**Kick-off: 70 kg handling robot**

Our dealers build handling cells for battery plants. They keep asking for a floor-standing six-axis robot arm that lifts packs and modules, serves stations all round itself and can be kept running by the dealer's own fitter. We plan 400 a year.

What it must do:
- Carry 70 kg, gripper included, at 2,100 mm from the vertical axis to the wrist centre. The load's centre of mass lies up to 200 mm in front of the tool flange and 100 mm off its axis.
- Turn a full 360° about the vertical axis.
- Reach at least 150, 120 and 160°/s on the first three axes, 220°/s on the next two and 320°/s at the flange.
- Return to a taught point within ±0.1 mm.
- If the drive of the vertical axis runs away at full speed, load and reach, a mechanical stop must halt the arm within 30° of the end of its range.

What it must fit:
- Floor plates with four M20 bolts on a 464 mm square. The base may take up 650 × 650 mm, cable plugs not counted.
- Grippers to ISO 9409-1-100-6-M8.
- A separate control cabinet, which holds the drives and safety circuits. It supplies 400 V three-phase motor power, 24 V, and 5 V for position sensors.
- Gripper signals need 24 V at 2 A on the upper arm.

Where it works and who looks after it:
- Indoors, in dust and splashes: IP54.
- At most 600 kg, lifted from one crane hook.
- A fitter must be able to change any motor on site without unbolting one link of the arm from the next.
- It must still know its position after three months with the cabinet off.

Materials, processes and suppliers are open. Please bring a layout with torque figures for every axis, and say plainly where a target is tight.

**Design reasoning**

**1. Full stretch sets the drives**

The load weighs 70 × 9.81 = 687 N. Its centre lies 180 mm (wrist centre to flange) + 200 mm ahead of axis 5 and 100 mm aside, so 0.39 m away. Links of 205, 840, 190 and 1,040 mm give a reach of 205 + 840 + √(190² + 1,040²) = 2,102 mm.

With everything stretched level, the load is 2.29 m from axis 2. I estimate 106 kg for the lower arm, 68 for the elbow, 36 for the forearm and 20 for the wrist, drives included. Axis 2 then holds 687 × 2.29 + 9.81 × (106 × 0.3 + 68 × 0.9 + 36 × 1.54 + 20 × 1.95) ≈ 3,410 N m.

**2. A plain chain, without balancer or parallel link**

A parallel link would move motor and reducer 3 down to the turntable. That saves (11.5 + 20.5) × 9.81 × 0.84 = 264 N m, about 8% of the shoulder's load, but adds rods and bearings, which take back part of it and limit the elbow's swing. A balancer is not needed while the shoulder drive holds the arm by itself. Each joint therefore has its own motor and reducer.

The lower arm stands on one side only. A fork would need a second bearing at each end. Here the two angular-contact bearings inside each reducer carry the whole joint, and motors 2 and 3 stay open on the other side.

Motors 5 and 6 sit near the wrist. Shafts through the forearm would keep their 7.4 kg further back, but need nested gears that a fitter would have to open.

**3. Motor and reducer for each axis**

Two-stage cycloidal reducers suit the ±0.1 mm target and bear 2.5 times their rating in starts and stops. With 80% efficiency:

| Axis | Motor | Total ratio | Holds | Rated |
|---|---|---|---|---|
| 1 | 3 kW | 148 | no weight | 1,139 N m |
| 2 | 5.5 kW | 128 | 3,410 | 3,580 |
| 3 | 4.5 kW | 141 | 1,500 | 1,570 |
| 4 | 1.5 kW | 110 | 280 | 422 |
| 5 | 1.2 kW | 112 | 280 | 340 |
| 6 | 1.2 kW | 60 | 69 | 182 |

Axis 3 holds 687 × 1.45 + 9.81 × (68 × 0.06 + 36 × 0.70 + 20 × 1.11) ≈ 1,500 N m. Axes 2 and 3 have only about 5% in hand, the tightest figures of the design. Axis 2's peak of 8,970 N m leaves 5,560 N m for acceleration.

Axes 2 and 3 take the motor's gear straight into the reducer. Axes 1 and 4 use a spur stage, because cables need the middle. Axis 6 also has one, with its motor 48 mm beside the axis. Axis 5 has a toothed belt, so that its motor lies across the forearm, 230 mm behind the wrist, and its rear end stands out no further than the forearm's root. The motor's plate slides 5 mm either way to tension the belt.

**4. Iron below, aluminium beyond the elbow**

Base, turntable, lower arm, elbow and wrist body are ductile iron. In its middle the lower arm is a box of about 223 × 86 mm with 13 mm walls. With its rounded corners its section modulus is near 300,000 mm³, so the peak torque gives about 30 MPa. Stiffness and casting set the wall.

The forearm is aluminium A356-T6 with 10 mm walls. Each kilogram there costs the shoulder 15 N m, so 11 kg more would use up its margin, and iron is 2.6 times as heavy. The pocket for motor 5 weakens the casting. I estimate up to 135 MPa at its rim, so the T6 temper is required. Repeated at every start, that could crack the casting, which lasts at only some 60 MPa either way, so the rim must be thickened until a fatigue sum holds, at some cost to the margins of axes 2 and 3. Washers under the twelve M8 root screws spread 20 kN over 137 mm², or about 145 MPa.

**5. Stopping an axis that turns a full circle**

A fixed dog and a fixed stop have width, so they cannot allow 360°. The dog under the turntable therefore pushes a slide, which travels 11° either way in the base. The stop acts 2° beyond each end of the range.

The motor's peak puts 3,395 / 0.187 = 18 kN on the slide. The square steel tube behind it folds at an estimated 44 kN, but its inner wall meets the cover first, so a push test must show that 18 kN leaves it unharmed. In a runaway the arm has an estimated 3.7 kJ. If the cabinet has cut the motor's torque, the tube folds over about 66 mm, or 20°, and is replaced. Rubber would have to take the same energy in the same short space.

Axis 4 turns ±200° and uses the same idea, with a pin in an arc. Axes 2 and 3 have rubber buffers, to be replaced after a strike at full speed. Their rubber is only 17 and 7 mm thick, so the force on the lugs behind it must be worked out before release, and the stops made stronger or softer if the lugs can't bear it.

**6. Cables through the turning joints**

Hollow reducers on axes 1 and 4 take tubes with bores of 60 and 32 mm. The largest plugs are 52 and 18 mm across, so the harnesses pass plugs first. About 1 m of main harness lies loose between its clip in the base and the grommet, so axis 1 twists it by under 180° a metre. A loop with 130 mm of slack serves motor 6.

Each encoder counts turns on battery power. Two lithium cells work in parallel, so one can be changed while the other holds the count.

**7. Making 400 a year**

- Large links: sand castings, with 2° draft on most faces and 3 mm of stock on machined ones. In the base, turntable, elbow and wrist body, each reducer's pilot and screw holes are cut in one clamping; the holes of the lower arm and forearm are drilled in a jig. A diamond pin clocks each joint.
- Gears: 16MnCr5, hobbed, case-hardened and ground.
- Forearm hub and tool flange: turned steel.
- Swing slide: investment-cast 42CrMo4, quenched and tempered.
- Belt cover and battery box: sand-cast aluminium.
- Hatches, battery lid, floor plate, brackets and end washers: laser-cut steel.
- Crush tubes of the swing stop: sawn steel tube.
- Gaskets: die-cut nitrile. Rubber buffers, bushes and grommet: moulded nitrile.
- Bought: motors with brakes and encoders, reducers, bearings, seals, belt, pulleys, connectors and screws.

**8. Assembly and service**

1. Press the locating pins into the bare links. Fit the cable tube and swing stop to the base.
2. Build the turntable upside down with reducer 1, lower it on and bolt it from inside the base.
3. Fit motor 1, reducer 2, the lower arm and motor 2.
4. Build the elbow with drives 3 and 4 on a bench, then bolt it on.
5. Join wrist and forearm, fit motors 6 and 5, tension the belt and bolt the forearm to its hub.
6. Thread the harnesses, fill with grease, close the covers and set the zeros.

Every motor comes out with the links in place. The motor holds the brake and a prop can slip, so before motor 2 or 3 is unbolted the arm must lie on its own stops. With the gripper off, axis 2 goes to −90° and axis 3 to +80°, and with the brakes released they sink the last 1 to 3° onto their buffers. The lower arm then lies level to the rear, with the forearm pointing forward above it. Their weight presses axis 2 onto its stop with 9.81 × (106 × 0.3 + 68 × 0.80 + 36 × 0.18 − 20 × 0.22) ≈ 870 N m, and axis 3 with 9.81 × (68 × 0.04 + 36 × 0.66 + 20 × 1.06) ≈ 470 N m. If a dead motor has left the arm elsewhere, a crane must carry it there, with the brake released in short steps. Motors 4 to 6 hold up the load too, so the gripper must come off before they do. Motor 5 also needs its belt cover and belt off.

**9. Check against the brief**

- Load at 2,100 mm: reach met at 2,102 mm. Lasting strength missed: the rim of the forearm's pocket sees up to 135 MPa at every start, and only some 60 would last. Axes 4 to 6 hold the load on paper. For axes 2 and 3 this isn't shown: their 5%, less what the thicker pocket rim costs, rests on estimated masses and efficiency. The links must be weighed, and the effective torque over a working cycle, starts included, worked out; if it exceeds the ratings, these axes need larger drives. The reducers' tilting capacity is to be confirmed with their supplier.
- 360° turn: met, 180° either way.
- Speeds: met on motor speed, at 172, 134, 186, 245, 245 and 355°/s against 150, 120, 160, 220, 220 and 320. The closest motor runs at 4,370 of 4,500 rpm.
- ±0.1 mm: to be tested.
- Runaway stop within 30°: about 22° estimated with the motor's torque cut off, to be tested. Missed if the motor still pushes at its peak: of the 56 kN from tube and friction, 38 kN is then left, which over 73 mm takes only 2.8 of the 3.7 kJ. Even with the torque cut off, the dog sees an estimated 730 MPa, so its temper matters. It takes 3.7 / 0.073 + 18 = 69 kN just to stop the arm, and folding forces scatter, so a stouter tube must raise the 56 kN to about 80. That would put 1,040 MPa in the dog, so dog, slide and cover must be made stronger too, and the slide may need more travel.
- Floor bolts and space: met, 464 mm square and about 562 × 544 mm of the 650 × 650 allowed.
- Tool flange: met, six M8 on a 100 mm circle, with a 63 mm recess and an 8 mm pin hole.
- Cabinet supply: met; all motors are 400 V, with 24 V brakes and 5 V encoders.
- Gripper supply: met, 24 V at 3 A at the elbow, where 2 A is asked.
- IP54: lip seals, O-rings and gaskets provided; to be tested.
- Mass and lifting: met at 522 kg, below the 600 kg limit and the 700 kg rating of the single M16 eyebolt.
- Motor change: met, with the arm lying on the stops of axes 2 and 3 while motor 2 or 3 is out. It takes a crane if a dead motor has left the arm elsewhere.
- Three months' memory: met on paper. 0.6 mA × 2,200 h = 1.3 Ah, and one AA lithium cell holds over 2 Ah.
- 400 a year: the processes suit it; not costed.

I have yet to draw the stouter swing stop and the thicker pocket rim, so the model below lacks them. I will not release the robot without both.

design.py (build123d, millimetres) builds the pieces and their assembly, and ends with product, the parts list, where each made piece names the folder of its shop programs. Its other words: bodies: what moves as one, the first standing still; joins: how the copies of a body hold; joints: a tree, each at 0 in the pose drawn; stops: copies that meet at the end of a range; couples: gears, screws, belts and cables; followers: pushed along until they touch; cables: drawn only; order: each copy with the way it comes from, and how far; show: about six seconds of the product at work; stands: false if it is held, hung or bolted down; mounted: what a wall, door or bench holds; pushed: stays until it is moved on; yearly: how many are made in a year; spec: the ratings, loads, sizes and flows of such a product; drives: what moves each axis; tools: tool points with their payload. Part 1 of 5:

FILE: design.py
"""Six-axis handling robot, 70 kg at 2,100 mm: cast links, AC servo motors and cycloidal reducers."""

import math
from bisect import bisect
from functools import cache
from itertools import accumulate
from typing import NamedTuple

from build123d import *


# ---------------------------------------------------------------- Axes
# Each link has a frame with x forward and y toward the motors of axes 2 and 3; the lower arm runs along its z.
SHOULDER_X, SHOULDER_Z = 205, 535
ARM_L = 840
ELBOW_OFFSET = 190
FOREARM_L = 1040
FLANGE_X = 180
SWING, LEAN, RISE = 220, 36.5, 24.5
RANGES = {1: (-180, 180), 2: (-90, 135), 3: (-185, 80), 4: (-200, 200), 5: (-130, 130), 6: (-360, 360)}
SWING_ZERO = 270  # axis 1 is at zero with the arm over the base's mark
POSE = {1: SWING - SWING_ZERO, 2: -LEAN, 3: LEAN - RISE, 4: 0, 5: 0, 6: 0}
SPEEDS = {1: 172, 2: 134, 3: 186, 4: 245, 5: 245, 6: 355}

FLOOR = Location()
TURN = Rot(0, 0, SWING)
ARM = TURN * Pos(SHOULDER_X, 0, SHOULDER_Z) * Rot(0, POSE[2], 0)
ELBOW = ARM * Pos(0, 0, ARM_L) * Rot(0, POSE[3], 0)
FORE = ELBOW * Pos(0, 0, ELBOW_OFFSET)
WRIST = FORE * Pos(FOREARM_L, 0, 0)
X, Y, Z = Vector(1, 0, 0), Vector(0, 1, 0), Vector(0, 0, 1)

# ---------------------------------------------------------------- Shop standards
STOCK = 3  # on cast faces that are machined
DRAFT = 2
PLAY, WIDE_PLAY = 0.03, 0.04  # off the shaft of a pilot, and of a reducer's or the hub's wide one
RING_FIT, SMALL_RING_FIT = 0.015, 0.01  # a bearing's inner ring is pressed on its shaft (k5)
RING_FLOAT = 0.3  # its outer ring slides in an H7 seat, with this much room behind it
LEAD = 0.8  # lead-in chamfer of a seat
EDGE_BREAK = 0.3  # cut edges that a hand meets are broken by so much in the programs, and small pieces are tumbled; both are drawn sharp
# A pilot centres each reducer's carrier and the forearm, and a diamond pin in the link clocks it. Its lands lie across the radius, so its hole may be 0.12 nearer or further out.
PIN_TIGHT, PIN_PLAY, PIN_LAND, PIN_WAIST = 0.02, 0.04, 0.15, 0.7  # the shank over size and the head under; the lands' width and the head's narrow way, as parts of the size
PIN_SEAT, PIN_HOLE, PIN_GAP = 2, 3, 0.5  # its holes in the link and in the mate are so much deeper than wide; it fills them but for the gap, and is shut in between their floors
PITCH = {3: 0.5, 4: 0.7, 5: 0.8, 6: 1, 8: 1.25, 10: 1.5, 12: 1.75, 16: 2}
TAP_DRILL = {3: 2.5, 4: 3.3, 5: 4.2, 6: 5, 8: 6.8, 10: 8.5, 12: 10.2, 16: 14}
DRILL_POINT, BLIND = 118, ("tap", "ream", "way", "gallery")  # holes of these kinds end in the drill's point
CLEARANCE = {3: 3.4, 4: 4.5, 5: 5.5, 6: 6.6, 8: 9, 10: 11, 12: 13.5, 16: 17.5, 20: 24}
HEAD = {3: 5.5, 4: 7, 5: 8.5, 6: 10, 8: 13, 10: 16, 12: 18, 16: 24}  # ISO 4762
SOCKET = {3: 2.5, 4: 3, 5: 4, 6: 5, 8: 6, 10: 8, 12: 10, 16: 14}
COUNTERBORE = {5: 10, 6: 11, 8: 15, 10: 18, 12: 20, 16: 26}
KEYS = {14: (5, 5, 16, 3), 16: (5, 5, 16, 3), 19: (6, 6, 25, 3.5), 24: (8, 7, 40, 4), 35: (10, 8, 50, 5)}  # DIN 6885: width, height, length, depth in the shaft
ELBOW_KEY_L, KEYWAY_RUN_OUT = 25, 4  # an input gear's keyway runs so far past its key; motor 3's key is short, so that the keyway ends before the gear's teeth
CORD, GROOVE_W, GROOVE_H = 2, 2.7, 1.5  # O-rings and their grooves: squeezed 25%
PILOT_STEP = (2.4, 1.6)  # width and depth of the step that holds the O-ring round a motor's pilot: squeezed 20%
PLUG_M, PLUG_L, GLAND_M = 10, 8, 12  # DIN 906 grease plugs, EN 62444 cable gland
GALLERY_THREAD, GREASE_WAY, GREASE_SLOT = 12, 8, (30, 12)  # every reducer has a port on each side of its discs, so that new grease drives the old out
ZERO_HOLE = (4, 3)  # diameter and depth: at an axis's zero two of them face each other, or one faces a plate's middle tick
FINE_PITCH = {PLUG_M: 1, GLAND_M: 1.5}


# ---------------------------------------------------------------- Bought drives
class Motor(NamedTuple):
    """AC servo with oil seal, holding brake and absolute encoder. z = 0 is the flange's face, the shaft points up, the sockets look along x."""
    kw: float
    torque: float
    peak: float
    amps: tuple  # at the rated and the peak torque
    top_rpm: int
    kg: float
    frame: float
    flange: float
    body: float
    length: float
    cap: float
    pilot: float
    pcd: float
    screw: int
    shaft: int
    shaft_l: float
    end_screw: int
    plugs: tuple  # power and brake, encoder
    aside: float = 0  # of the sockets, along y


class Plug(NamedTuple):
    """Keyed angle plug with a screwed coupling."""
    thread: int
    d: float
    height: float
    length: float


class Reducer(NamedTuple):
    """Two-stage cycloidal unit. z = 0 is the carrier's output face; the planets lie at the far end."""
    torque: int  # rated; it bears 2.5 times that in starts and stops
    ratio: float  # input turns for one turn of the carrier, case held
    length: float
    case: tuple  # z of its nose, its flange's two faces and its tail
    out_d: float
    race_d: float
    body_d: float
    flange_d: float
    out_bolts: tuple  # circle, count, thread
    case_bolts: tuple  # and the angle of the first, if not 0
    dowel: int
    bore: float
    sun: float


SHOULDER_PLUG, POWER_PLUG, SIGNAL_PLUG = Plug(32, 32, 25, 105), Plug(23, 26, 22, 70), Plug(17, 21, 20, 68)
WRIST_PLUG, WRIST_SIGNAL_PLUG = Plug(15, 18, 12, 36), Plug(12, 15, 11, 32)  # no power plug fits an encoder's socket
PILOT_L, NOSE_SEAL_W = 6, 7
MOTORS = {
    1: Motor(3.0, 9.6, 28.6, (7.5, 22), 4500, 13.5, 130, 12, 244, 288, 104, 110, 145, 8, 24, 55, 8, (POWER_PLUG, SIGNAL_PLUG), -28),
    2: Motor(5.5, 35, 87.6, (21, 52), 3000, 29, 180, 18, 256, 305, 96, 114.3, 200, 12, 35, 79, 10, (SHOULDER_PLUG, SIGNAL_PLUG)),
    3: Motor(4.5, 14.3, 43, (11.5, 35), 4500, 11.5, 130, 12, 194, 234, 94, 110, 145, 8, 24, 55, 8, (POWER_PLUG, SIGNAL_PLUG)),
    4: Motor(1.5, 4.8, 14.3, (4.2, 13), 5000, 5.6, 100, 10, 160, 178, 84, 95, 115, 8, 19, 45, 6, (WRIST_PLUG, WRIST_SIGNAL_PLUG)),
    5: Motor(1.2, 3.8, 11.4, (3.6, 11), 5000, 3.7, 80, 10, 144, 162, 70, 70, 90, 6, 19, 35, 6, (WRIST_PLUG, WRIST_SIGNAL_PLUG)),
}
MOTORS[6] = MOTORS[5]
REDUCERS = {
    1: Reducer(1960, 35.9, 126, (20, 20, 99, 109), 236, 266, 280, 336, (190, 9, 16), (306, 8, 12), 10, 100, 96),
    2: Reducer(3720, 129, 112, (12, 50, 80, 92), 236, 266, 280, 322, (204, 8, 16), (300, 16, 12), 10, 58, 30),
    3: Reducer(1570, 141, 104, (24, 49, 69, 87), 172, 192, 202, 238, (122, 9, 12), (220, 12, 10), 8, 42, 36),
    4: Reducer(490, 32.5, 84, (5, 35, 65, 72), 148, 166, 176, 222, (118, 6, 10), (200, 8, 10, 33.75), 8, 65, 58),
    5: Reducer(412, 81, 59, (6, 19, 36, 46), 114, 128, 136, 159, (88, 6, 10), (148, 12, 6), 6, 24, 20),
    6: Reducer(245, 41, 60, (4, 12, 36, 46), 94, 106, 113, 133, (80, 12, 6), (123, 16, 5, 11.25), 5, 24, 20),
}
SHOULDER_PINS = 40  # reducer 2 has its carrier held: the case turns once for so many turns of the cranks
EFFICIENCY = 0.8

# Spur stages: module, teeth of pinion and wheel, face width of the wheel
STAGES = {1: (2, 30, 124, 22), 4: (1.5, 26, 88, 18), 6: (1.5, 26, 38, 18)}
CENTRES = {k: m * (a + b) / 2 for k, (m, a, b, _) in STAGES.items()}
BACKLASH = 0.06  # off each gear's teeth
PINION_GAP = 4  # from the motor's flange to a pinion's hub
PINION_HUB = {1: 44, 4: 32, 6: 32}
WHEEL_FACE = {1: 157, 4: 94, 6: 77}  # from the reducer's output face to the shoulder that the wheel sits on
WHEEL_SEAT = {1: (84, 34), 4: (53, 28), 6: (16, 19)}  # bore, and length up to the bearing: a wheel slides on over the smaller journal
TWIST_HUB, PULLEY_BORE = 20, 14  # the hub of axis 6's wheel bears on the bearing's inner ring; the driven pulley's seat
WHEEL_BOLTS = {1: (104, 6, 8), 4: (66, 6, 5)}
BEARINGS = {1: (80, 100, 10), 4: (50, 65, 7), 5: (17, 35, 10), 6: (15, 28, 7)}  # 6816, 6810, 6003, 6902: the floating bearing of each input, in its link
# Its fixed bearing (6816, 6810, 6901) lies in the carrier's output flange, each ring between a shoulder and a snap ring
# Axis 5's belt puts 1.5 times its pull on the floating bearing and 0.5 times on the fixed one: 820 and 270 N at the peak torque.
FIXED_BEARINGS = {k: (d, REDUCERS[k].bore, w) for k, d, w in ((1, 80, 10), (4, 50, 7), (5, 12, 6), (6, 12, 6))}
SNAP_RINGS = {80: (2, 1, 2.5), 50: (1.5, 0.6, 2), 12: (1, 0.4, 1.5)}  # by the bearing's bore: thickness, depth of the groove, height of ring and shoulder
SEALS = {1: (70, 90, 10), 4: (40, 52, 7), 5: (17, 30, 5)}
SEAL_TRACK = 16.95  # on axis 5's input shaft: it passes the bearing without touching it
TUBES = {1: (70, 60, 234), 4: (40, 32, 159)}  # outside, bore, length
TUBE_SEAT, TUBE_TIGHT = 20, {1: 0.08, 4: 0.05}  # length and interference of their press fits
BUSH_WALL, BUSH_L = 2, 10  # rubber bushes in the mouths that the cables sweep round
END_WASHERS = {5: (20, 3), 6: (25, 3), 8: (30, 4)}  # hold gears and pulleys on their shafts: diameter and thickness by screw

# Belt of axis 5, HTD 5M
BELT_PITCH, BELT_W, BELT_TEETH, PULLEY_TEETH = 5, 15, 123, (26, 36)
BELT_C = 229.9
BELT_Y = -125
BELT_BACK, BELT_LAND, BELT_TOOTH = 1.17, 0.57, 1.9
PULLEY_W, PULLEY_FLANGE = 20, 1.5  # only the motor's pulley has flanges

# Where the drives sit in their links: the motor's flange, and the reducer's output face
ROLL_MOTOR_ANGLE = -11.25
ROLL_MOTOR_Y, ROLL_MOTOR_Z = (CENTRES[4] * f(math.radians(ROLL_MOTOR_ANGLE)) for f in (math.cos, math.sin))
MOTOR_5_X = FOREARM_L - BELT_C
OUT_1_Z, OUT_2_Y, OUT_3_Y, OUT_4_X, OUT_5_Y, OUT_6_X = 148, -104, -135, 250, -34, 164
MOTOR_1_Z, MOTOR_2_Y, MOTOR_3_Y, MOTOR_4_X, MOTOR_5_Y, MOTOR_6_X = 360, -68, 12, 110, -94, 52
CARRIER_AT = {
    1: FLOOR * Plane((0, 0, OUT_1_Z), X, Z).location,
    2: TURN * Plane((SHOULDER_X, OUT_2_Y, SHOULDER_Z), Z, -Y).location,
    3: ARM * Plane((0, OUT_3_Y, ARM_L), Z, Y).location,
    4: FORE * Plane((OUT_4_X, 0, 0), Z, -X).location,
    5: WRIST * Plane((0, OUT_5_Y, 0), X, -Y).location,
    6: WRIST * Plane((OUT_6_X, 0, 0), Z, -X).location,
}
CASE_AT = CARRIER_AT | {
    1: TURN * CARRIER_AT[1],
    2: ARM * Plane((0, OUT_2_Y, 0), Z, -Y).location,
    3: ELBOW * Plane((0, OUT_3_Y, 0), X, Y).location,
}
MOTOR_AT = {
    1: TURN * Plane((-CENTRES[1], 0, MOTOR_1_Z), Y, -Z).location,
    2: TURN * Plane((SHOULDER_X, MOTOR_2_Y, SHOULDER_Z), -Z, -Y).location,
    3: ELBOW * Plane((0, MOTOR_3_Y, 0), X, -Y).location,
    4: FORE * Plane((MOTOR_4_X, ROLL_MOTOR_Y, ROLL_MOTOR_Z), -Z, X).location,
    5: FORE * Plane((MOTOR_5_X, MOTOR_5_Y, 0), X, -Y).location,
    6: WRIST * Plane((MOTOR_6_X, CENTRES[6], 0), -Z, X).location,
}

# ---------------------------------------------------------------- Base
FOOT, FOOT_T, FOOT_PAD, FOOT_RELIEF = 544, 30, 116, 3
ANCHORS, ANCHOR_SPOT = 464, 48  # four M20 floor bolts
JACK_HOLES = (490, 268)  # M10 levelling screws
BASE_TOP, BASE_HUB_Z = 153, 120
DOME = [(246, 20), (234, 76, 150), (188, 134, 90), (150, BASE_TOP + STOCK)]
FLOOR_PLATE, FLOOR_PLATE_T, FLOOR_Z, FLOOR_SCREWS = (488, 456), 3, 11, (472, 12)  # closes the base from below: outside, and its gasket's opening
DOME_ROOM = [(243, -1), (242.5, FLOOR_Z - STOCK), (227, FLOOR_Z - STOCK), (218, 72, 140), (176, 122, 60), (146, 132, 10), (122, 132, 6), (116, BASE_HUB_Z - STOCK, 3)]
BOX_X, BOX_W, BOX_Z = -278, 220, (8, 139)
BOX_WINDOW = (168, 74, 80)  # width, height, z of its middle
PANEL, PANEL_T, GASKET_T = (212, 116), 5, 1
PANEL_SCREWS = [(x, y) for x in (-96, -32, 32, 96) for y in (-48, 48)]
PANEL_Z = 76
RECEPTACLES = [(56, 68, 56, 42), (34, 46, 36, -42)]  # power and signal socket: shell, flange, screw spacing, place
RECEPTACLE_DEPTH, HARNESS_PLUGS, HARNESS_PLUG_L = 40, [(52, 42), (32, 25), (WRIST_PLUG.d, WRIST_PLUG.thread), (WRIST_SIGNAL_PLUG.d, WRIST_SIGNAL_PLUG.thread)], 40  # power and signal in the base and for each wrist motor: diameter and thread; each passes its tube
MARK, MARK_T = (24, 12), 1
EARTH_R, EARTH_ANGLE = 52, 160  # the earth lug under the hub
BASE_MARK_Y, BASE_MARK_Z = -176, 146
BASE_BRACKET = (58, 240)  # radius and angle; it holds the leads where their twist loop begins
TWIST_LOOP, LOOP_BENDS = (170, 28, 110), (60, 90)  # radius and height of the loop on the floor plate, and the angle at which it turns in; its bends toward the axis and up the tube
DRAIN_SLOT, DRAIN = (54, 60), (150, 55, 139)  # radius and angle of a slot under reducer 1; the mouth of its gallery, which runs along x between two carrier screws
DOME_PAD = (-47, 64, (166, 208), 3)  # angle, width, radii, height

# Stop of axis 1. The dog pushes a slide along an arc in the base, so that the axis turns 180 degrees either way and is stopped 2 degrees later
# At full speed, load and reach the axis has 3.7 kJ, its rotors included. The tube folds at 44 kN and has 73 of stroke; the slide's friction brings that to 56 kN,
# which stops the axis in 66, or 20 degrees, with 730 MPa in the dog and 510 MPa in the finger. The tube is then replaced.
SWING_DOG_R, SWING_DOG, SWING_DOG_TIGHT = 185, (30, 22, 50, 56, 87), 0.06  # diameters of shank and end; pressed length, end of the taper and free length
SLIDE_R, SLIDE_Z, SLIDE_TRAVEL, SLIDE_PLAY = 187, 123, 11, 0.6  # radius and top of its track; degrees until a tube meets the cover
SLIDE_TRACK = (64, 22, 44)  # width, depth, half its angle
SLIDE_FOOT, SLIDE_FINGER = (96, 16), (34, 60, 1.5)  # the foot's length and corner; the finger's side, its height above the anvil, and its root's radius
SLIDE_ANVIL = (38, 22.5, 2)  # its width; the slant of the faces that the tubes stand on, and how far outside the track's middle they do
SWING_BUFFER = (30, 2, 4, 100, 12)  # square tube: side, wall, corner, length, and its screw from the anvil
SLIDE_COVER, SLIDE_COVER_W, SLIDE_COVER_T, SLIDE_SLOT = (136, 239, 57, 352), 148, 30, 50  # radii, half its angle, length; its width and thickness, and the slot's width
SLIDE_SCREWS = ((147, 228), (-44, -22, 0, 22, 44))  # radii, angles
STOP_BOSS, STOP_FLOOR = (248, 60, 362, 12), (114, 62, 83)  # outside: radius, half its angle, length, corner; inside: radius, half its angle, underside

# ---------------------------------------------------------------- Turntable
SKIRT_Z = OUT_1_Z + REDUCERS[1].case[2]
DECK_PARTING, COLLAR_Z = 300, 376
DECK = [(186, SKIRT_Z - STOCK), (188, 283, 4), (243, 292, 5), (245, DECK_PARTING), (244, 314, 10), (182, 324, 25), (162, 350, 20), (64, 350, 6), (62, COLLAR_Z, 4)]
GEAR_ROOM = [(134, 230), (134, 283, 4), (146, 290, 4), (146, 332, 8), (74, 332), (68, 337), (30, 337), (30, COLLAR_Z + 4)]
DECK_HOLES = (440, (70, 110, 250, 290))  # M10 that clamp the casting on the mill and later hold dress kits; they bear no eyebolt: circle, angles
DECK_BOSSES, DECK_BOSS_Z = {"battery box": (-164, 126, 52, 58), "lead clip": (105, 150, 44, 36), "breakout": (-135, -128, 90, 52)}, 345
DECK_POST = (-105, 128, 22, 356)  # for a cable tie: x, y, diameter, top
RING_R, RING_Y, WEB_Y, RECESS_Y = 175, -126, -88, -74
RING_TAIL = [(10, 612, 150), (-76, 455, 150), (-80, 308), (212, 308)]
RIM_Y, RIM_SLOPE = -20, 6
RING_HOLES = 280  # M10 for transport brackets
SHOULDER_STOP = (208, (50, 56))  # middle of the buffers from axis 2, their seats beyond the arm's last positions
RING_PORT_Y, RING_SLOT_R = -83, 44  # the gallery, and the slot that leads it to the input way
SHOULDER_BUFFER, ELBOW_BUFFER = (44, 34, 20), (42, 44, 10)
BUFFER_SCREWS, BUFFER_PLATE_T = [(-11, 0), (11, 0)], 3  # the rubber is bonded to a steel plate, which the screws clamp
HARNESS_WINDOW = (66, 62, (-16, 408))  # width, height, middle
GROMMET, GROMMET_TIGHT = (66, 12, 74, 4), 0.6  # shuts the swing tube and grips the leads: seat and flange, each across and high
GROMMET_PCD = 38
SWING_LEADS = {"encoder 2": (8, 0), "power 2": (14, 61), "encoder 1": (7, 116), "power 1": (12, 164), "upper signals": (10, 227), "upper power": (14, 299)}  # diameter, angle

# ---------------------------------------------------------------- Lower arm
ARM_PARTING = -186
ARM_WALL = 13
ARM_ROWS = [  # along the arm, rear, front, far side, motor side, fullness of the far side
    (-90, -134, 138, -232, -134, 3), (-40, -158, 174, -244, -134, 4.6), (10, -164, 185, -246, -134, 5.4), (70, -153, 180, -246, -134, 5.2),
    (130, -136, 167, -247, -135, 5), (200, -118, 149, -247, -144, 4.4), (320, -110, 122, -247, -158, 3.2),
    (480, -113, 110, -246, -160, 3), (680, -116, 104, -240, -160, 3), (780, -114, 101, -226, -158, 3), (850, -100, 96, -208, -156, 3)]
ARM_FULL = 7  # of the motor side
ARM_ROOM = (178, 736)
HUB_Y, HUB_BACK, HEAD_R, HEAD_Y, HEAD_BACK = -130, -242, 107, -114, -204
WINDOW, WINDOW_Z = (122, 66), 471
HATCH_Z, HATCH, HATCH_WINDOW, HATCH_Y, HATCH_T = (300, 590), (150, 92), (104, 52), -248, 6
HATCH_SCREWS = [(x, y) for x in (-42, 42) for y in (-34, 34)]
ARM_LUG = (52, 186, 222, -92, 320)  # width, from, to, top, end of its ramp
ARM_PAD, ARM_PAD_Y = (-76, 401, 30), -156
ELBOW_DOG_ANGLE, ELBOW_DOG = 55, (128, 164, 36, -134)  # from, to, width, tip
ELBOW_STOP, ELBOW_LUG_Y = (144, 32), -101

# ---------------------------------------------------------------- Elbow
BOSS_R, BOSS_Y, DISH_Y = 125, -95, -14  # the boss ends in a skirt round the flange of reducer 3
NECK = [(120, 170), (208, 170), (208, 34, 8), (148, 4, 70), (110, -44), (0, -44)]
NECK_BACK = ([(-10, 114)], [(40, 96), (120, 114)])  # far side, motor side
NECK_POCKETS = [[(150, 34, 5), (192, 62, 5), (192, 80, 4), (140, 80, 5)], [(106, 66, 4), (130, 44, 4), (130, 82, 4), (106, 82, 4)], [(127, 0, 3), (143, 24, 3), (126, 32, 3)]]
NECK_FLOORS = (60, 60, 40)
FAR_POCKET = [(42, 121, 3), (84, 94, 5), (98, 106, 5), (98, 138, 5)]
GEAR_CASE_R, GEAR_CASE_REAR = 109, 104
ROLL_SEAT_X = OUT_4_X - REDUCERS[4].case[2]
NECK_FRONT = 205
# Stop of axis 4. The dog's striker pushes a pin along an arc in the guard, so that the axis turns 200 degrees either way and is stopped 2 degrees later
# The reducer's peak torque puts 10 kN on it: 340 MPa in the pin.
GUARD, GUARD_EAR = (112, 143, 25, 42), (68, 154, 48, 144)  # radii, thickness, half its angle; the ear's width and reach, its screws' spacing and reach
STRIKER_R, ROLL_TRAVEL = 127, 29
ROLL_PIN, ROLL_PIN_PLAY = (16, 43, 22, 8), 0.2  # the arc's width and the pin's length; width and depth of the rebate for its head
ROLL_BRACKET_ANGLE = -12  # holds the wrist's leads behind the roll tube
ROLL_RELIEF = (60, 1)  # behind the floating bearing, so that the shoulder meets its outer ring only: diameter and depth
LOBE_X, LOBE_Y = (MOTOR_4_X - 7, 187), 140
TOP_CLIP = (135, 121, 227)  # its screw on the lobe; it holds motor 3's encoder lead
NECK_BOSS = (140, 100, 24, 78)  # for a cable tie: x, z, diameter, top
TOP_PAD_X, TOP_PAD_Z = 138, 122
# The robot is lifted by one DIN 580 M16 eyebolt (700 kg) in the top pad. With axis 2 at -15 degrees and the forearm level, the eye stands 1 m above the centre of mass and the robot hangs level within 3 degrees.
LIFTING_EYE = (16, 28, 38, 2)  # thread and its depth; diameter and depth of the collar's spot face

# ---------------------------------------------------------------- Forearm
# The forearm is A356-T6: the foundry solution treats and ages the casting before it is machined
ROOT_X, ROOT_R, ROOT_T, ROOT_PILOT = 300, 98, 22, 152
ROOT_BOLTS = (180, 12, 8)
FOREARM_WALL = 10
FOREARM_ROWS = [  # along the arm, far side, pocket side, half height, fullness
    (310, -81, 81, 81, 2), (345, -80, 80, 80, 2), (420, -77, 77, 77, 2), (500, -75, 75, 75, 2), (600, -77, 73, 75, 2), (660, -88, 71, 78, 2.3),
    (710, -104, 61, 82, 2.9), (750, -110, 41, 83, 3.6), (800, -110, 4, 83, 4.4), (850, -110, -30, 82, 4.6), (900, -109, -56, 82, 4.4), (950, -108, -67, 83, 4)]
PRONG_R, PRONG_Y = 84, OUT_5_Y - REDUCERS[5].case[2]
POCKET_X, POCKET_W, POCKET_FLOOR = (712, 896), 126, -104
BELT_FACE_Y = -113
COVER_X, COVER_W = (724, FOREARM_L + 56), 128
COVER_H, COVER_WALL, COVER_FLANGE, COVER_RIM = 36, 4, 8.5, 12
COVER_SCREWS = [(x, z) for x in (760, 885, 1010) for z in (-58, 58)]
MOTOR_PLATE, MOTOR_PLATE_SCREWS, TENSION = (122, 84, 14), (86, 66), 5  # the plate covers its slots wherever it stands, and so shuts the belt's room
FOREARM_PAD = (662, 40, 75)  # x, spacing of its two M8 holes, y
PRONG_HOLES = [(942, -72), (942, 72)]  # M8 for dress kits
PRONG_PAD = (20, 30, 66, -66)  # round each: width, length, z of its middle, y of its face
ROLL_DOG, ROLL_DOG_FOOT, ROLL_DOG_SEAT = (263, 26, 24, 46), (50, 10, 37), 94  # x, length, width, height; its foot's width, thickness and screw spacing
DRESS_BOSS = (715, -22, 88)  # x, y, top
ROOF_CLIP = (708, 68)  # x and z of the seat inside the upper boss
RIM_CLIP = (836, -14, 72, 60)  # x, y and z of its seat, and the slope of the lead

# ---------------------------------------------------------------- Wrist
NOSE_R, NOSE_X = 66.5, OUT_6_X - REDUCERS[6].case[2]
WRIST_ROWS = [(44, -34, 92, 44, 6), (66, -42, 91, 47, 5), (84, -56, 84, 56, 3), (100, -64, 72, 64, 2.1), (112, -65, 65, 65, 2)]
CHEEK_R, CHEEK_Y = 66, -14
WRIST_BOSS = (76, 20, 58)  # x, y, top
WRIST_HOLES = (44, [(64, 89.5), (80, 82)])  # M4 for a dress kit: their spacing, and x and y of each pair's seats
WRIST_SPOT = (7, 6)  # diameter and depth of the spot faces that their drill starts on
WRIST_BRACKET, WRIST_BRACKET_T, WRIST_PAD_Z = (-8, 76, 12, 42), 5, -52  # from x to x, from y to y
WRIST_BRACKET_SCREWS, WRIST_CLIP = [(66, 19), (66, 35)], (4, 22)
TOOL_D, TOOL_PCD, TOOL_N, TOOL_M, TOOL_RECESS, TOOL_DOWEL = 125, 100, 6, 8, (63, 6), 8  # ISO 9409-1-100-6-M8

# ---------------------------------------------------------------- Battery box and harness fittings
BATTERY_BOX, BOX_WALL, BOX_CORNER, LID_T = (62, 124, 57), 5, 11, 4  # width, height, depth
BOX_OVERHANG, BOX_LIFT = 28, 8  # of its middle from the boss's, of its floor above the boss
BOX_FOOT, BOX_FEET = (44, 10), 34  # the foot's screws from the box's middle, its thickness; their spacing
GLAND_FACE, GLAND_Y, BATTERY_LEAD = 33, 34, 3
BOARD, BOARD_T, BOARD_SCREWS, BOARD_Z = (46, 96), 1.6, (36, 86), 47
CELLS_AT = [(-9.5, 10), (9.5, 10)]  # two AA-size cells in their holders on the board
BRACKET, BRACKET_T, BRACKET_R, BRACKET_CLIP_Z = (44, 36, 62), 4, 4, 34  # foot, width, height
SLEEVE_D, WRAP_D = 32, 25
FOREARM_BUNDLE, HYBRID_D = 20, 11
BREAKOUT, BREAKOUT_SCREWS = (52, 50, 52), 70  # moulded branch of the harness
ELBOW_BRANCH_L, ELBOW_BRANCH_SCREWS = 88, 106  # the elbow's is longer: each wrist motor has a power and an encoder socket on it
BRANCH_SOCKETS = {(motor, plug): (x, y) for motor, x in ((5, 13), (6, -13)) for plug, y in ((2, -12), (3, 12))}


# ---------------------------------------------------------------- Shapes
def polar(r, angle):
    return r * math.cos(math.radians(angle)), r * math.sin(math.radians(angle))


def circle_of(pcd, n, start=0, at=(0, 0)):
    return [(at[0] + x, at[1] + y) for x, y in (polar(pcd / 2, start + 360 * k / n) for k in range(n))]


def corners_of(w, h, at=(0, 0)):
    return [(at[0] + x * w / 2, at[1] + y * h / 2) for x, y in ((1, 1), (-1, 1), (-1, -1), (1, -1))]


def on_side(plane, point):
    return tuple(plane.to_local_coords(Vector(point)))[:2]


def outline(*corners):
    """A polygon; a third number rounds that corner."""
    with BuildSketch() as sketch:
        Polygon(*[c[:2] for c in corners], align=None)
        for x, y, *radius in corners:
            if radius:
                fillet(sketch.vertices().sort_by_distance((x, y, 0))[0], radius[0])
    return sketch.sketch


def oblong(w, h, r=None, at=(0, 0)):
    """A rectangle with round corners, or with round ends."""
    with BuildSketch() as sketch:
        with Locations(at):
            if r:
                RectangleRounded(w, h, r)
            else:
                SlotOverall(max(w, h), min(w, h), rotation=90 * (h > w))
    return sketch.sketch


def arc_slot(r, w, angle, half):
    with BuildSketch() as sketch:
        SlotArc(CenterArc((0, 0), r, angle - half, 2 * half), w)
    return sketch.sketch


def sector(inner, outer, half, length=None, corner=10, width=None):
    """Part of a ring, half degrees to either side of y, cut to a length along x and to a width from its crown."""
    with BuildSketch() as sketch:
        Circle(outer)
        Circle(inner, mode=Mode.SUBTRACT)
        Polygon((0, 0), *[polar(2 * outer, 90 + a) for a in (-half, 0, half)], align=None, mode=Mode.INTERSECT)
        if length:
            with Locations((0, outer)):
                Rectangle(length, 2 * (width or outer), mode=Mode.INTERSECT)
        fillet(sketch.vertices(), corner)
    return sketch.sketch


def turned(*profile, at=Plane.XY):
    """A solid of revolution about the z of a plane, from (radius, z) corners."""
    with BuildPart() as part:
        revolve(Plane.XZ * outline(*profile), Axis.Z)
    return at * part.part


def capped(profile):
    """Closes a profile on the axis."""
    return [(0, profile[0][1]), *profile, (0, profile[-1][1])]


def prism(sketch, at, height, draft=DRAFT, edge=0):
    """A sketch drawn out of a plane, narrowing by its draft, with a rounded top edge."""
    with BuildPart() as part:
        extrude(at * sketch, height, dir=at.z_dir, taper=draft)
        if edge:
            fillet(part.faces().sort_by(Axis(at.origin, at.z_dir))[-1 if height > 0 else 0].edges(), edge)
    return part.part


def blend(part, radius):
    """Rounds the edges that the last feature left on the part that is being built."""
    fillet(part.edges(Select.NEW), radius)


def rod(d, z0, z1, at=(0, 0), plane=Plane.XY):
    return Solid.make_cylinder(d / 2, z1 - z0, Plane(plane.from_local_coords((*at, z0)), plane.x_dir, plane.z_dir))


def ridge(origin, way, pull, reach=400):
    """All that lies beyond a cast face which looks along way and falls back by its draft on both sides of the parting."""
    fall = reach * math.tan(math.radians(DRAFT * 0.75))
    wedge = outline((0, 0), (-fall, -reach), (reach, -reach), (reach, reach), (-fall, reach))
    return prism(wedge, Plane(origin, way, way.cross(pull)).offset(-reach), 2 * reach, 0)


def section(x, y0, y1, z0, z1, above, below, mid):
    """The outline of a link across x, widest at mid; above and below say how full it is (2 an ellipse, 6 nearly square)."""
    y, half, edges = (y0 + y1) / 2, (y1 - y0) / 2, []
    for high, power in ((z1 - mid, above), (z0 - mid, below)):
        lean = math.tan(math.radians(DRAFT)) * abs(high) * min(power - 2, 1)
        turns = [k * math.pi / 400 for k in range(401)]
        rise = [math.sin(t) ** (2 / power) if 0 < k < 400 else 0 for k, t in enumerate(turns)]
        fine = [Vector(x, y + (half - lean * r) * math.copysign(abs(math.cos(t)) ** (2 / power), math.cos(t)), mid + high * r) for t, r in zip(turns, rise)]
        run = [0, *accumulate((b - a).length for a, b in zip(fine, fine[1:]))]
        spots = [(bisect(run, s := run[-1] * k / 16) - 1, s) for k in range(1, 16)]
        points = [fine[0], *(fine[i] + (fine[i + 1] - fine[i]) * ((s - run[i]) / (run[i + 1] - run[i])) for i, s in spots), fine[-1]]
        ways = [Vector(0, -lean, way * high).normalized() * (run[-1] / 16) for way in (1, -1)]
        edges.append(Edge.make_spline(points, ways, parameters=list(range(17)), scale=False))
    return Wire(edges)


def row_at(rows, x):
    """The sizes at x, on curves that pass through the rows and never overshoot them."""
    rates = [[(v - u) / (b[0] - a[0]) for u, v in zip(a, b)] for a, b in zip(rows, rows[1:])]
    slopes = [rates[0], *([2 * p * q / (p + q) if p * q > 0 else 0 for p, q in zip(a, b)] for a, b in zip(rates, rates[1:])), rates[-1]]
    k = min(max(bisect([r[0] for r in rows], x) - 1, 0), len(rows) - 2)
    h = rows[k + 1][0] - rows[k][0]
    t = (x - rows[k][0]) / h
    return [(1 + 2 * t) * (1 - t) ** 2 * a + t * (1 - t) ** 2 * h * p + t * t * (3 - 2 * t) * b + t * t * (t - 1) * h * q for a, b, p, q in zip(rows[k], rows[k + 1], slopes[k], slopes[k + 1])]


def lofted(rows, wall=0, span=None, count=24, at=Plane.XY):
    """A smooth body along x through rows of section sizes; with a wall, the room inside it."""
    x0, x1 = span or (rows[0][0], rows[-1][0])
    even = [row_at(rows, x0 + (x1 - x0) * k / (count - 1)) for k in range(count)]
    return Solid.make_loft([at * section(x, y0 + wall, y1 - wall, z0 + wall, z1 - wall, *rest) for x, y0, y1, z0, z1, *rest in even])


def gear_outline(module, teeth):
    """Involute teeth of 20 degrees, the first along x."""
    pitch, pressure = module * teeth / 2, math.radians(20)
    base, tip, root = pitch * math.cos(pressure), pitch + module, pitch - 1.25 * module
    involute = lambda r: math.tan(a := math.acos(min(base / r, 1))) - a
    half = lambda r: math.degrees((math.pi * module / 2 - BACKLASH) / (2 * pitch) + involute(pitch) - involute(r))
    radii = [root, (root + pitch) / 2 + 0.1 * module, pitch + 0.2 * module, tip]
    step = 360 / teeth
    flanks = [Edge.make_spline([Vector(polar(r, s * half(r))) for r in radii]) for s in (-1, 1)]
    tooth = [flanks[0], Edge.make_three_point_arc(polar(tip, -half(tip)), (tip, 0), polar(tip, half(tip))), flanks[1], Edge.make_line(polar(root, half(root)), polar(root, step - half(root)))]
    return Face(Wire([edge.rotate(Axis.Z, k * step) for k in range(teeth) for edge in tooth]))


# ---------------------------------------------------------------- Machined features
# Each lies on a side of its piece: z = 0 is that side's plane, and z points out of the metal.
class Bore(NamedTuple):
    """A round face, recess or seat. inner: the diameter inside which there is nothing to cut."""
    name: str
    d: float
    floor: float
    top: float
    inner: float = 0
    at: tuple = (0, 0)
    fit: bool = False  # H7, with a lead-in at its top


class Flat(NamedTuple):
    """A rectangular face or pocket with round corners."""
    name: str
    w: float
    h: float
    floor: float
    top: float
    at: tuple = (0, 0)
    angle: float = 0
    r: float = 10


class ArcSlot(NamedTuple):
    """A slot with round ends on a circle about the side's origin; it reaches half degrees to either side of angle."""
    name: str
    r: float
    w: float
    angle: float
    half: float
    floor: float
    top: float


class Holes(NamedTuple):
    """kind: drill, ream, tap (blind), tap through, port (fine thread, through), way (plain and blind), gallery (a long way with a port's thread at its mouth) or counterbore."""
    name: str
    kind: str
    d: float
    points: list
    top: float
    depth: float


class Side(NamedTuple):
    name: str
    plane: Plane
    cuts: list


def drilled_depth(holes):
    return holes.depth + (3 * PITCH[holes.d] if holes.kind == "tap" else 0)


def removed(side):
    """The solids that a side's features take away."""
    for cut in side.cuts:
        if isinstance(cut, Bore):
            r = cut.d / 2
            mouth = [(r, cut.top - LEAD), (r + LEAD, cut.top)] if cut.fit else [(r, cut.top)]
            yield turned(*capped([(r, cut.floor), *mouth]), at=Plane(side.plane.location * Pos(*cut.at)))
        elif isinstance(cut, Flat):
            shape = oblong(cut.w, cut.h, cut.r if 2 * cut.r < min(cut.w, cut.h) else None)
            yield prism(shape, Plane(side.plane.location * Pos(*cut.at, cut.floor) * Rot(0, 0, cut.angle)), cut.top - cut.floor, 0)
        elif isinstance(cut, ArcSlot):
            yield prism(arc_slot(cut.r, cut.w, cut.angle, cut.half), side.plane.offset(cut.floor), cut.top - cut.floor, 0)
        else:
            for point in cut.points:
                shoulder, end = cut.top - (GALLERY_THREAD if cut.kind == "gallery" else cut.depth), cut.top - drilled_depth(cut)
                core = (TAP_DRILL[cut.d] if cut.kind == "tap" else cut.d - FINE_PITCH[cut.d] if cut.kind == "gallery" else cut.d) / 2
                wall = [(cut.d / 2, cut.top), (cut.d / 2, shoulder), *[(core, shoulder), (core, end)] * (end < shoulder)]
                tip = end - core / math.tan(math.radians(DRILL_POINT / 2)) * (cut.kind in BLIND)
                yield turned((0, tip), *wall[::-1], (0, cut.top), at=Plane(side.plane.location * Pos(*point)))


def machine(sides):
    """Cuts the features of these sides from the part that is being built."""
    for side in sides:
        add(list(removed(side)), mode=Mode.SUBTRACT)


def carrier_points(r):
    pcd, n, _ = r.out_bolts
    return circle_of(pcd, n, 180 / n)


def case_points(r):
    pcd, n, _, *start = r.case_bolts
    return circle_of(pcd, n, *start)


def motor_points(m, at=(0, 0)):
    return circle_of(m.pcd, 4, 45, at)


def dowel_point(r):
    return r.out_bolts[0] / 2, 0


def carrier_seat(r, pilot, through, inner):
    """Pilot, dowel hole and screw holes for a reducer's carrier, whose face lies at z = 0."""
    return [Bore("carrier pilot", r.out_d, 0, pilot, inner, fit=True),
            Holes("carrier screws", "drill", CLEARANCE[r.out_bolts[2]], carrier_points(r), 0, through),
            Holes("dowel", "ream", r.dowel, [dowel_point(r)], 0, r.dowel + PIN_SEAT)]


def case_seat(r, face_d, top, inner):
    """Face and pilot for a reducer's case, whose flange lies at z = 0."""
    return [Bore("case face", face_d, 0, top, inner), Bore("case pilot", r.body_d, r.case[2] - r.case[3] - 1, 0, inner, fit=True)]


def case_threads(r):
    return Holes("case screws", "tap", r.case_bolts[2], [(x, -y) for x, y in case_points(r)], 0, 2 * r.case_bolts[2] + 4)


def motor_seat(m, inner, at=(0, 0), top=STOCK + 3, rim=16):
    """Face, O-ring step, pilot and threads for a motor, whose flange lies at z = 0."""
    width, depth = PILOT_STEP
    return [Flat("motor face", m.frame + rim, m.frame + rim, 0, top, at),
            Bore("O-ring step", m.pilot + 2 * width, -depth, 0, inner, at),
            Bore("motor pilot", m.pilot, -PILOT_L - 1, -depth, inner, at, fit=True),
            Holes("motor screws", "tap", m.screw, motor_points(m, at), 0, 2 * m.screw if m.frame > 100 else 12)]


def radial(plane, r, angle, z):
    """The plane that looks away from another's z axis."""
    return Plane(plane.location * Rot(0, 0, angle) * Pos(r, 0, z) * Rot(0, 90, 0))


def gallery(plane, depth):
    return Side("gallery", plane, [Holes("grease gallery", "gallery", PLUG_M, [(0, 0)], 0, depth)])


def zero_hole(plane):
    return Side("zero", plane, [Holes("zero hole", "ream", ZERO_HOLE[0], [(0, 0)], 0, ZERO_HOLE[1])])


# ---------------------------------------------------------------- Base
BOX_FACE = Plane((BOX_X, 0, PANEL_Z), Y, -X)
BASE_MARK_AT = Plane((0, BASE_MARK_Y, BASE_MARK_Z), X, -Y)
BASE_JACKS = corners_of(*JACK_HOLES)
FLOOR_POINTS = circle_of(*FLOOR_SCREWS, 180 / FLOOR_SCREWS[1])
SLIDE_POINTS = [polar(r, 90 + angle) for r in SLIDE_SCREWS[0] for angle in SLIDE_SCREWS[1]]
SEAT_R, SEAT_W, SEAT_END = (SLIDE_COVER[0] + STOP_BOSS[0]) / 2, STOP_BOSS[0] - SLIDE_COVER[0], 56  # the cover's seat, and the length of its square ends
BASE_SIDES = [
    Side("underside", Plane((0, 0, 0), X, -Z), [
        *[Flat("foot pad", FOOT_PAD + 16, FOOT_PAD + 16, 0, STOCK + 1, p) for p in corners_of(FOOT - FOOT_PAD, FOOT - FOOT_PAD)],
        Bore("carrier screw seats", 222, -BASE_HUB_Z, STOCK + 1 - BASE_HUB_Z),
        Flat("panel face", 20, BOX_W + 30, -PANEL_Z, STOCK, (BOX_X - 10, 0)),
        Bore("floor plate seat", FLOOR_PLATE[0] + 2, -FLOOR_Z, STOCK, FLOOR_PLATE[1] - 4),
        Holes("floor plate screws", "tap", 5, FLOOR_POINTS, -FLOOR_Z, 11),
        Holes("lead bracket screw", "tap", 6, [polar(BASE_BRACKET[0], -BASE_BRACKET[1])], -BASE_HUB_Z, 12),
        Holes("earth screw", "tap", 5, [polar(EARTH_R, -EARTH_ANGLE)], -BASE_HUB_Z, 10)]),
    Side("top", Plane((0, 0, OUT_1_Z), X, Z), [
        Bore("rim", 330, BASE_TOP - OUT_1_Z, BASE_TOP - OUT_1_Z + STOCK + 1, 50),
        *carrier_seat(REDUCERS[1], BASE_TOP - OUT_1_Z, OUT_1_Z - BASE_HUB_Z, 50),
        Bore("cable way", TUBES[1][1], BASE_HUB_Z - OUT_1_Z - 1, 0, 50),
        Bore("tube seat", TUBES[1][0], -TUBE_SEAT, 0, TUBES[1][1], fit=True),
        *[Bore("floor bolt seat", ANCHOR_SPOT, FOOT_T - 2 - OUT_1_Z, FOOT_T + 1 - OUT_1_Z, 0, p) for p in corners_of(ANCHORS, ANCHORS)],
        Flat("panel face", 20, BOX_W + 30, PANEL_Z - OUT_1_Z - 1, BOX_Z[1] + 1 - OUT_1_Z, (BOX_X - 10, 0)),
        Flat("zero mark seat", 64, 20, BASE_MARK_Z - 8 - OUT_1_Z, BASE_TOP - OUT_1_Z, (0, BASE_MARK_Y - 10)),
        Flat("drain", *GREASE_SLOT, DRAIN[2] - OUT_1_Z - 5, 0, polar(*DRAIN_SLOT), DRAIN_SLOT[1], GREASE_SLOT[1] / 2),
        Flat("drain plug's notch", 44, 26, DRAIN[2] - OUT_1_Z - 8, BASE_TOP - OUT_1_Z, (DRAIN[0] + 22, DRAIN[1]), r=6),
        Holes("floor bolts", "drill", CLEARANCE[20], corners_of(ANCHORS, ANCHORS), FOOT_T - 2 - OUT_1_Z, FOOT_T),
        Holes("levelling screws", "tap through", 10, BASE_JACKS, FOOT_T - OUT_1_Z, FOOT_T)]),
    Side("stop track", Plane.XY.offset(SLIDE_Z), [
        ArcSlot("cover seat", SEAT_R, SEAT_W + 6, 90, SLIDE_COVER[2] - 17, 0, BASE_TOP + STOCK - SLIDE_Z),
        *[Flat("cover seat's end", SEAT_END, SEAT_W + 10, 0, BASE_TOP + STOCK - SLIDE_Z, on_side(Plane.XY, Vector(end * (SEAT_END / 2 - 2), SEAT_R).rotate(Axis.Z, end * SLIDE_COVER[2])), end * SLIDE_COVER[2]) for end in (-1, 1)],
        ArcSlot("track", SLIDE_R, SLIDE_TRACK[0], 90, SLIDE_TRACK[2], -SLIDE_TRACK[1], 0),
        Holes("slide cover screws", "tap", 8, SLIDE_POINTS, 0, 21)]),
    Side("connector box", BOX_FACE, [Holes("panel screws", "tap", 5, PANEL_SCREWS, 0, 11)]),
    gallery(Plane(DRAIN, Y, X), round(DRAIN[0] - DRAIN[1] / math.tan(math.radians(DRAIN_SLOT[1])))),
]


@cache
def base_room():
    w, h, z = BOX_WINDOW
    with BuildPart() as room:
        add(turned(*capped(DOME_ROOM)))
        add(prism(oblong(w, h, 14), Plane((BOX_X - 20, 0, z), Y, X), 170, 0))
        add(rod(50, BASE_HUB_Z - 10, BASE_TOP + 10))
        add(prism(sector(STOP_FLOOR[0], STOP_BOSS[0], STOP_FLOOR[1]), Plane.XY.offset(STOP_FLOOR[2]), 60, 0), mode=Mode.SUBTRACT)  # floor of the stop's track
        add(prism(oblong(110, 56, 6, DRAIN[:2]), Plane.XY.offset(BASE_HUB_Z - STOCK), 30, 0), mode=Mode.SUBTRACT)  # rib round the drain
    return room.part


@cache
def base_blank():
    with BuildPart() as base:
        add(prism(oblong(FOOT, FOOT, 14), Plane.XY.offset(FOOT_RELIEF), FOOT_T - FOOT_RELIEF, edge=5))
        add(turned(*capped(DOME)))
        fillet([e for e in base.edges().filter_by(GeomType.CIRCLE) if abs(e.arc_center.Z - FOOT_T) < 0.1 and e.radius > 200], 10)
        for p in corners_of(FOOT - FOOT_PAD - 1, FOOT - FOOT_PAD - 1):
            add(prism(oblong(FOOT_PAD, FOOT_PAD, 14, p), Plane.XY.offset(FOOT_RELIEF), -FOOT_RELIEF - STOCK))
        add(prism(oblong(150, BOX_W, 8, (BOX_X + 69.5, 0)), Plane.XY.offset(FOOT_RELIEF), BOX_Z[1] - FOOT_RELIEF, 1.5, edge=4))  # connector box
        blend(base, 10)
        add(prism(sector(SLIDE_COVER[0], *STOP_BOSS), Plane.XY.offset(20), SLIDE_Z + STOCK - 20, 1.2))  # boss of the stop's track
        blend(base, 6)
        add(prism(oblong(50, 44, 8, (221, 0)), Plane.XY.offset(20), 52, edge=4))  # rating plate boss
        blend(base, 6)
        add(prism(oblong(42, 36, 8, (0, BASE_MARK_Y + 14)), Plane.XY.offset(115), BASE_TOP - 115))  # zero mark boss
        fillet([e for e in base.edges(Select.NEW) if e.center().Z < BASE_TOP - 1], 4)
        angle, width, (inner, outer), height = DOME_PAD
        add(prism(oblong(outer - inner, width, 6, ((inner + outer) / 2, 0)), Plane(Rot(0, 0, angle) * Pos(0, 0, 80)), BASE_TOP - 80, 1.2) & Pos(0, 0, 1.5 * height) * turned(*capped(DOME)))
        add(prism(sector(SLIDE_COVER[0] - 1, FOOT / 2, SLIDE_COVER[2] - 0.5, corner=12), Plane.XY.offset(SLIDE_Z + STOCK + 40), -40), mode=Mode.SUBTRACT)  # recess for the stop's cover
    return base.part


@cache
def base_casting():
    with BuildPart() as base:
        add(base_blank())
        add(base_room(), mode=Mode.SUBTRACT)
    return base.part


def make_base():
    with BuildPart() as base:
        add(base_casting())
        machine(BASE_SIDES)
    return base.part


# ---------------------------------------------------------------- Turntable
def ring_plane(y, way=-Y):
    return Plane((SHOULDER_X, y, SHOULDER_Z), Z, way)


def shoulder_buffer_at(end):
    """The seat of the buffer for one end of axis 2: x runs out along the lower arm at its last position, z points back toward it."""
    return Plane(Pos(SHOULDER_X, (RING_Y + WEB_Y) / 2, SHOULDER_Z) * Rot(0, RANGES[2][end] - 90, 0) * Rot(180 * (1 - end), 0, 0) * Pos(SHOULDER_STOP[0], 0, -SHOULDER_STOP[1][end]))


DECK_POINTS = [polar(DECK_HOLES[0] / 2, a) for a in DECK_HOLES[1]]
RING_POINTS = circle_of(RING_HOLES, 4, 45)

DECK_PORTS = [polar(105, a) for a in (60, 120)]
BEARING_1_Z = OUT_1_Z + WHEEL_FACE[1] + WHEEL_SEAT[1][1]
SEAL_1_Z = BEARING_1_Z + BEARINGS[1][2] + 2
BOX_X0, BOX_Y0 = DECK_BOSSES["battery box"][:2]
BREAKOUT_X, BREAKOUT_Y = DECK_BOSSES["breakout"][:2]
CARRIER_2_HEADS_Y, INPUT_WAYS = -87, {2: 64, 3: 54}  # an input way is bored with the reducer's pilot, and the motor's pilot is centred on it
TURNTABLE_SIDES = [
    Side("underside", Plane((0, 0, SKIRT_Z), X, -Z), [
        *case_seat(REDUCERS[1], 384, STOCK + 1, 266),
        Bore("dog seat", 66, 0, STOCK + 1, 0, (SWING_DOG_R, 0)),
        Bore("dog hole", SWING_DOG[0], -SWING_DOG[2], 0, 0, (SWING_DOG_R, 0), fit=True),
        Bore("tube way", TUBES[1][0] + 4, SKIRT_Z - COLLAR_Z + GROMMET[1], SKIRT_Z - 335, 60),
        Bore("grommet seat", GROMMET[0], SKIRT_Z - COLLAR_Z - 1, SKIRT_Z - COLLAR_Z + GROMMET[1], 60),
        Bore("bearing face", BEARINGS[1][1] + 30, SKIRT_Z - BEARING_1_Z, SKIRT_Z - 335, TUBES[1][0]),
        Bore("bearing seat", BEARINGS[1][1], SKIRT_Z - BEARING_1_Z - BEARINGS[1][2] - RING_FLOAT, SKIRT_Z - BEARING_1_Z, TUBES[1][0], fit=True),
        Bore("seal seat", SEALS[1][1], SKIRT_Z - SEAL_1_Z - SEALS[1][2], SKIRT_Z - BEARING_1_Z - BEARINGS[1][2] - RING_FLOAT, TUBES[1][0], fit=True),
        Flat("gate", 20, 110, SKIRT_Z - 318, SKIRT_Z - 284, (-251, 0)),
        case_threads(REDUCERS[1])]),
    Side("deck", Plane((0, 0, MOTOR_1_Z), X, Z), [
        *motor_seat(MOTORS[1], 66, (-CENTRES[1], 0)),
        Bore("pinion room", 74, -72, -PILOT_L, 0, (-CENTRES[1], 0)),
        *[Flat(f"{name} boss", w + 8, h + 8, DECK_BOSS_Z - MOTOR_1_Z, DECK[-2][1] + 1 - MOTOR_1_Z, (x, y)) for name, (x, y, w, h) in DECK_BOSSES.items()],
        Holes("battery box screws", "tap", 6, [(BOX_X0 - BOX_OVERHANG + BOX_FOOT[0], BOX_Y0 + y * BOX_FEET / 2) for y in (-1, 1)], DECK_BOSS_Z - MOTOR_1_Z, 12),
        Holes("breakout screws", "tap", 6, [(BREAKOUT_X + x * BREAKOUT_SCREWS / 2, BREAKOUT_Y) for x in (-1, 1)], DECK_BOSS_Z - MOTOR_1_Z, 12),
        Holes("lead bracket screw", "tap", 6, [DECK_BOSSES["lead clip"][:2]], DECK_BOSS_Z - MOTOR_1_Z, 12),
        Holes("tie screw", "tap", 6, [DECK_POST[:2]], DECK_POST[3] - MOTOR_1_Z, 10),
        Holes("grease ports", "port", PLUG_M, DECK_PORTS, DECK[-2][1] - MOTOR_1_Z, 19),
        Holes("clamp holes", "tap through", 10, DECK_POINTS, 320 - MOTOR_1_Z, 36)]),
    Side("reducer side", ring_plane(OUT_2_Y), [
        Bore("pilot rim", 264, 6, 6 + STOCK + 1, 220),
        *carrier_seat(REDUCERS[2], 6, CARRIER_2_HEADS_Y - OUT_2_Y, 50),
        Bore("input way", INPUT_WAYS[2], OUT_2_Y - MOTOR_2_Y, 0, 50, fit=True),
        Flat("grease slot", *GREASE_SLOT, OUT_2_Y - RING_PORT_Y - 2, 0, (RING_SLOT_R, 0), r=GREASE_SLOT[1] / 2),
        *[Flat("buffer seat", 76, 20, OUT_2_Y - WEB_Y - 2 * end + 1 - end, OUT_2_Y - RING_Y + 1, on_side(ring_plane(0), shoulder_buffer_at(end).from_local_coords((8, 0, 10))), -RANGES[2][end]) for end in (0, 1)],
        Holes("bracket holes", "tap through", 10, RING_POINTS, -10, 22)]),
    Side("motor side", ring_plane(MOTOR_2_Y, Y), [
        *motor_seat(MOTORS[2], INPUT_WAYS[2]),
        Holes("carrier screw seats", "counterbore", COUNTERBORE[16], carrier_points(REDUCERS[2]), 1, MOTOR_2_Y - CARRIER_2_HEADS_Y + 1)]),
    *[Side("stop lug", shoulder_buffer_at(end), [Holes("buffer screws", "tap", 5, BUFFER_SCREWS, 0, 11)]) for end in (0, 1)],
    gallery(radial(ring_plane(RING_PORT_Y), RING_R, 0, 0), RING_R - RING_SLOT_R - GREASE_SLOT[0] / 4),
    zero_hole(Plane((SHOULDER_X + RING_R - 0.5, RING_Y + 7, SHOULDER_Z), Z, X)),
]


@cache
def gear_room():
    with BuildPart() as room:
        add(turned(*capped(GEAR_ROOM)))
        add(rod(66, 292, MOTOR_1_Z + 20, (-CENTRES[1], 0)))
    return room.part


@cache
def shoulder():
    """The upright: a ring round reducer 2 that runs out into the deck at the rear."""
    tail = Vector(RING_TAIL[0][:2]) - (SHOULDER_X, SHOULDER_Z)
    tangent = math.degrees(math.atan2(tail.Y, tail.X) - math.acos(RING_R / tail.length))
    ends = [Vector(SHOULDER_X, SHOULDER_Z) + polar(RING_R, a) for a in (-50, 40, tangent)]
    with BuildSketch() as side_view:
        with BuildLine():
            ThreePointArc(*ends)
            Polyline(ends[2], *[c[:2] for c in RING_TAIL], ends[0])
        make_face()
        for x, z, radius in RING_TAIL[:2]:
            fillet(side_view.vertices().sort_by_distance((x, z, 0))[0], radius)
    rim = Plane(Pos(SHOULDER_X, RIM_Y, SHOULDER_Z) * Rot(RIM_SLOPE - 90, 0, 0) * Rot(0, -3, 0))
    with BuildPart() as upright:
        add(prism(side_view.sketch, Plane.XZ.offset(-WEB_Y), WEB_Y - 40, 0))
        split(bisect_by=rim, keep=Keep.BOTTOM)
        fillet(upright.faces().sort_by(Axis.Y)[-1].edges(), 5)
        split(bisect_by=Plane((40, -36, SHOULDER_Z), z_dir=(-0.3, 1, 0.05)), keep=Keep.BOTTOM)
        add(turned(*capped([(RING_R, 0), (RING_R - 1, WEB_Y - RING_Y, 3)]), at=ring_plane(WEB_Y)))
        add(prism(outline((95, 310), (186, 310), (290, 396), (110, 400)), Plane.XZ.offset(-WEB_Y), WEB_Y - RING_Y - 4))  # foot of the ring
        add(prism(outline((24, 3, 6), (-60, 3, 6), (-74, -70, 6), (24, -28, 6)), Plane(shoulder_buffer_at(1).location * Pos(0, 19, 0) * Rot(90, 0, 0)), 38, edge=3))  # front stop lug
        with BuildSketch(ring_plane(RECESS_Y, Y)):
            Circle(152)
        with BuildSketch(ring_plane(30, Y)):
            with Locations((2, -10)):
                Circle(172)
        loft(mode=Mode.SUBTRACT)  # motor recess
        add(prism(oblong(190, 190, 16), ring_plane(RECESS_Y, Y), MOTOR_2_Y + STOCK - RECESS_Y))  # motor pad
        add(turned((0, STOCK), (114, STOCK), (115, 6 + STOCK), (128, 6 + STOCK), (130, -12, 5), (161, -12, 6), (163, 30), (0, 30), at=ring_plane(OUT_2_Y)), mode=Mode.SUBTRACT)
        add(prism(outline((112, 326, 5), (192, 326, 5), (214, 350, 4), (150, 356, 20), (112, 378, 4)), Plane.XZ.offset(-RING_Y), -96), mode=Mode.SUBTRACT)  # core pocket
        add(prism(outline((36, 366, 8), (88, 366, 8), (88, 384, 8), (36, 436, 8)), Plane.XZ.offset(1 - WEB_Y), -34), mode=Mode.SUBTRACT)  # core pocket
        add(prism(oblong(*HARNESS_WINDOW[:2], 24, HARNESS_WINDOW[2]), Plane.XZ.offset(-RING_Y), -140, 0), mode=Mode.SUBTRACT)
        blend(upright, 5)
        add(prism(outline((26, -3, 6), (-52, -3, 6), (-66, 36, 6), (26, 32, 6)), Plane(shoulder_buffer_at(0).location * Pos(0, -20, 0) * Rot(-90, 0, 0)), 39, edge=3))  # rear stop lug
        add(rod(50, -50, 20, plane=ring_plane(OUT_2_Y)), mode=Mode.SUBTRACT)
    return upright.part


@cache
def turntable_blank():
    with BuildPart() as turntable:
        add(turned(*capped(DECK)))
        add(shoulder())
        add(prism(oblong(142, 142, 18, (-CENTRES[1], 0)), Plane.XY.offset(310), MOTOR_1_Z + STOCK - 310))  # motor pad
        blend(turntable, 6)
        for x, y, w, h in DECK_BOSSES.values():
            add(prism(oblong(w, h, 12, (x, y)), Plane.XY.offset(305), DECK_BOSS_Z + STOCK - 305))
            blend(turntable, 6)
        add(prism(oblong(64, 56, 26, (SWING_DOG_R - 3, 0)), Plane.XY.offset(DECK_PARTING), SKIRT_Z - STOCK - DECK_PARTING))  # boss for the swing dog
        x, y, d, top = DECK_POST
        add(turned(*capped([(d / 2 + 1, 325), (d / 2, top, 2)]), at=Plane((x, y, 0))))
    return turntable.part


@cache
def turntable_casting():
    with BuildPart() as turntable:
        add(turntable_blank())
        add(gear_room(), mode=Mode.SUBTRACT)
    return turntable.part


def make_turntable():
    with BuildPart() as turntable:
        add(turntable_casting())
        machine(TURNTABLE_SIDES)
    return turntable.part


# ---------------------------------------------------------------- Lower arm
def arm_plane(y, z=0, way=Y):
    """x runs up the arm."""
    return Plane((0, y, z), Z, way)


def elbow_buffer_at(end):
    """The seat of the buffer for one end of axis 3: x points away from the axis, z toward the elbow's dog."""
    y = ELBOW_LUG_Y - ELBOW_BUFFER[1] / 2 - 2
    return Plane(Pos(0, y, ARM_L) * Rot(0, ELBOW_DOG_ANGLE + RANGES[3][end] - 90, 0) * Rot(180 * (1 - end), 0, 0) * Pos(ELBOW_STOP[0], 0, -ELBOW_STOP[1]))


ARM_SECTIONS = [(*row, ARM_FULL, far, ARM_PARTING) for *row, far in ARM_ROWS]
CASE_2_Y, CASE_2_HEADS_Y, CARRIER_3_HEADS_Y = OUT_2_Y - REDUCERS[2].case[2], -214, -163
HUB_FLOOR_Y, HUB_DISH_Y, HEAD_DISH_Y = -222, -236, -160
HUB_PORTS, HEAD_PORTS = [(-90, 0), (90, 0)], [(0, -28), (0, 28)]
ARM_PAD_HOLES = [(ARM_PAD[1] + s * ARM_PAD[2] / 2, ARM_PAD[0]) for s in (-1, 1)]
ARM_MARK = elbow_buffer_at(0).from_local_coords((0, 0, -17)) + Y * (ELBOW_BUFFER[1] / 2 + 2)
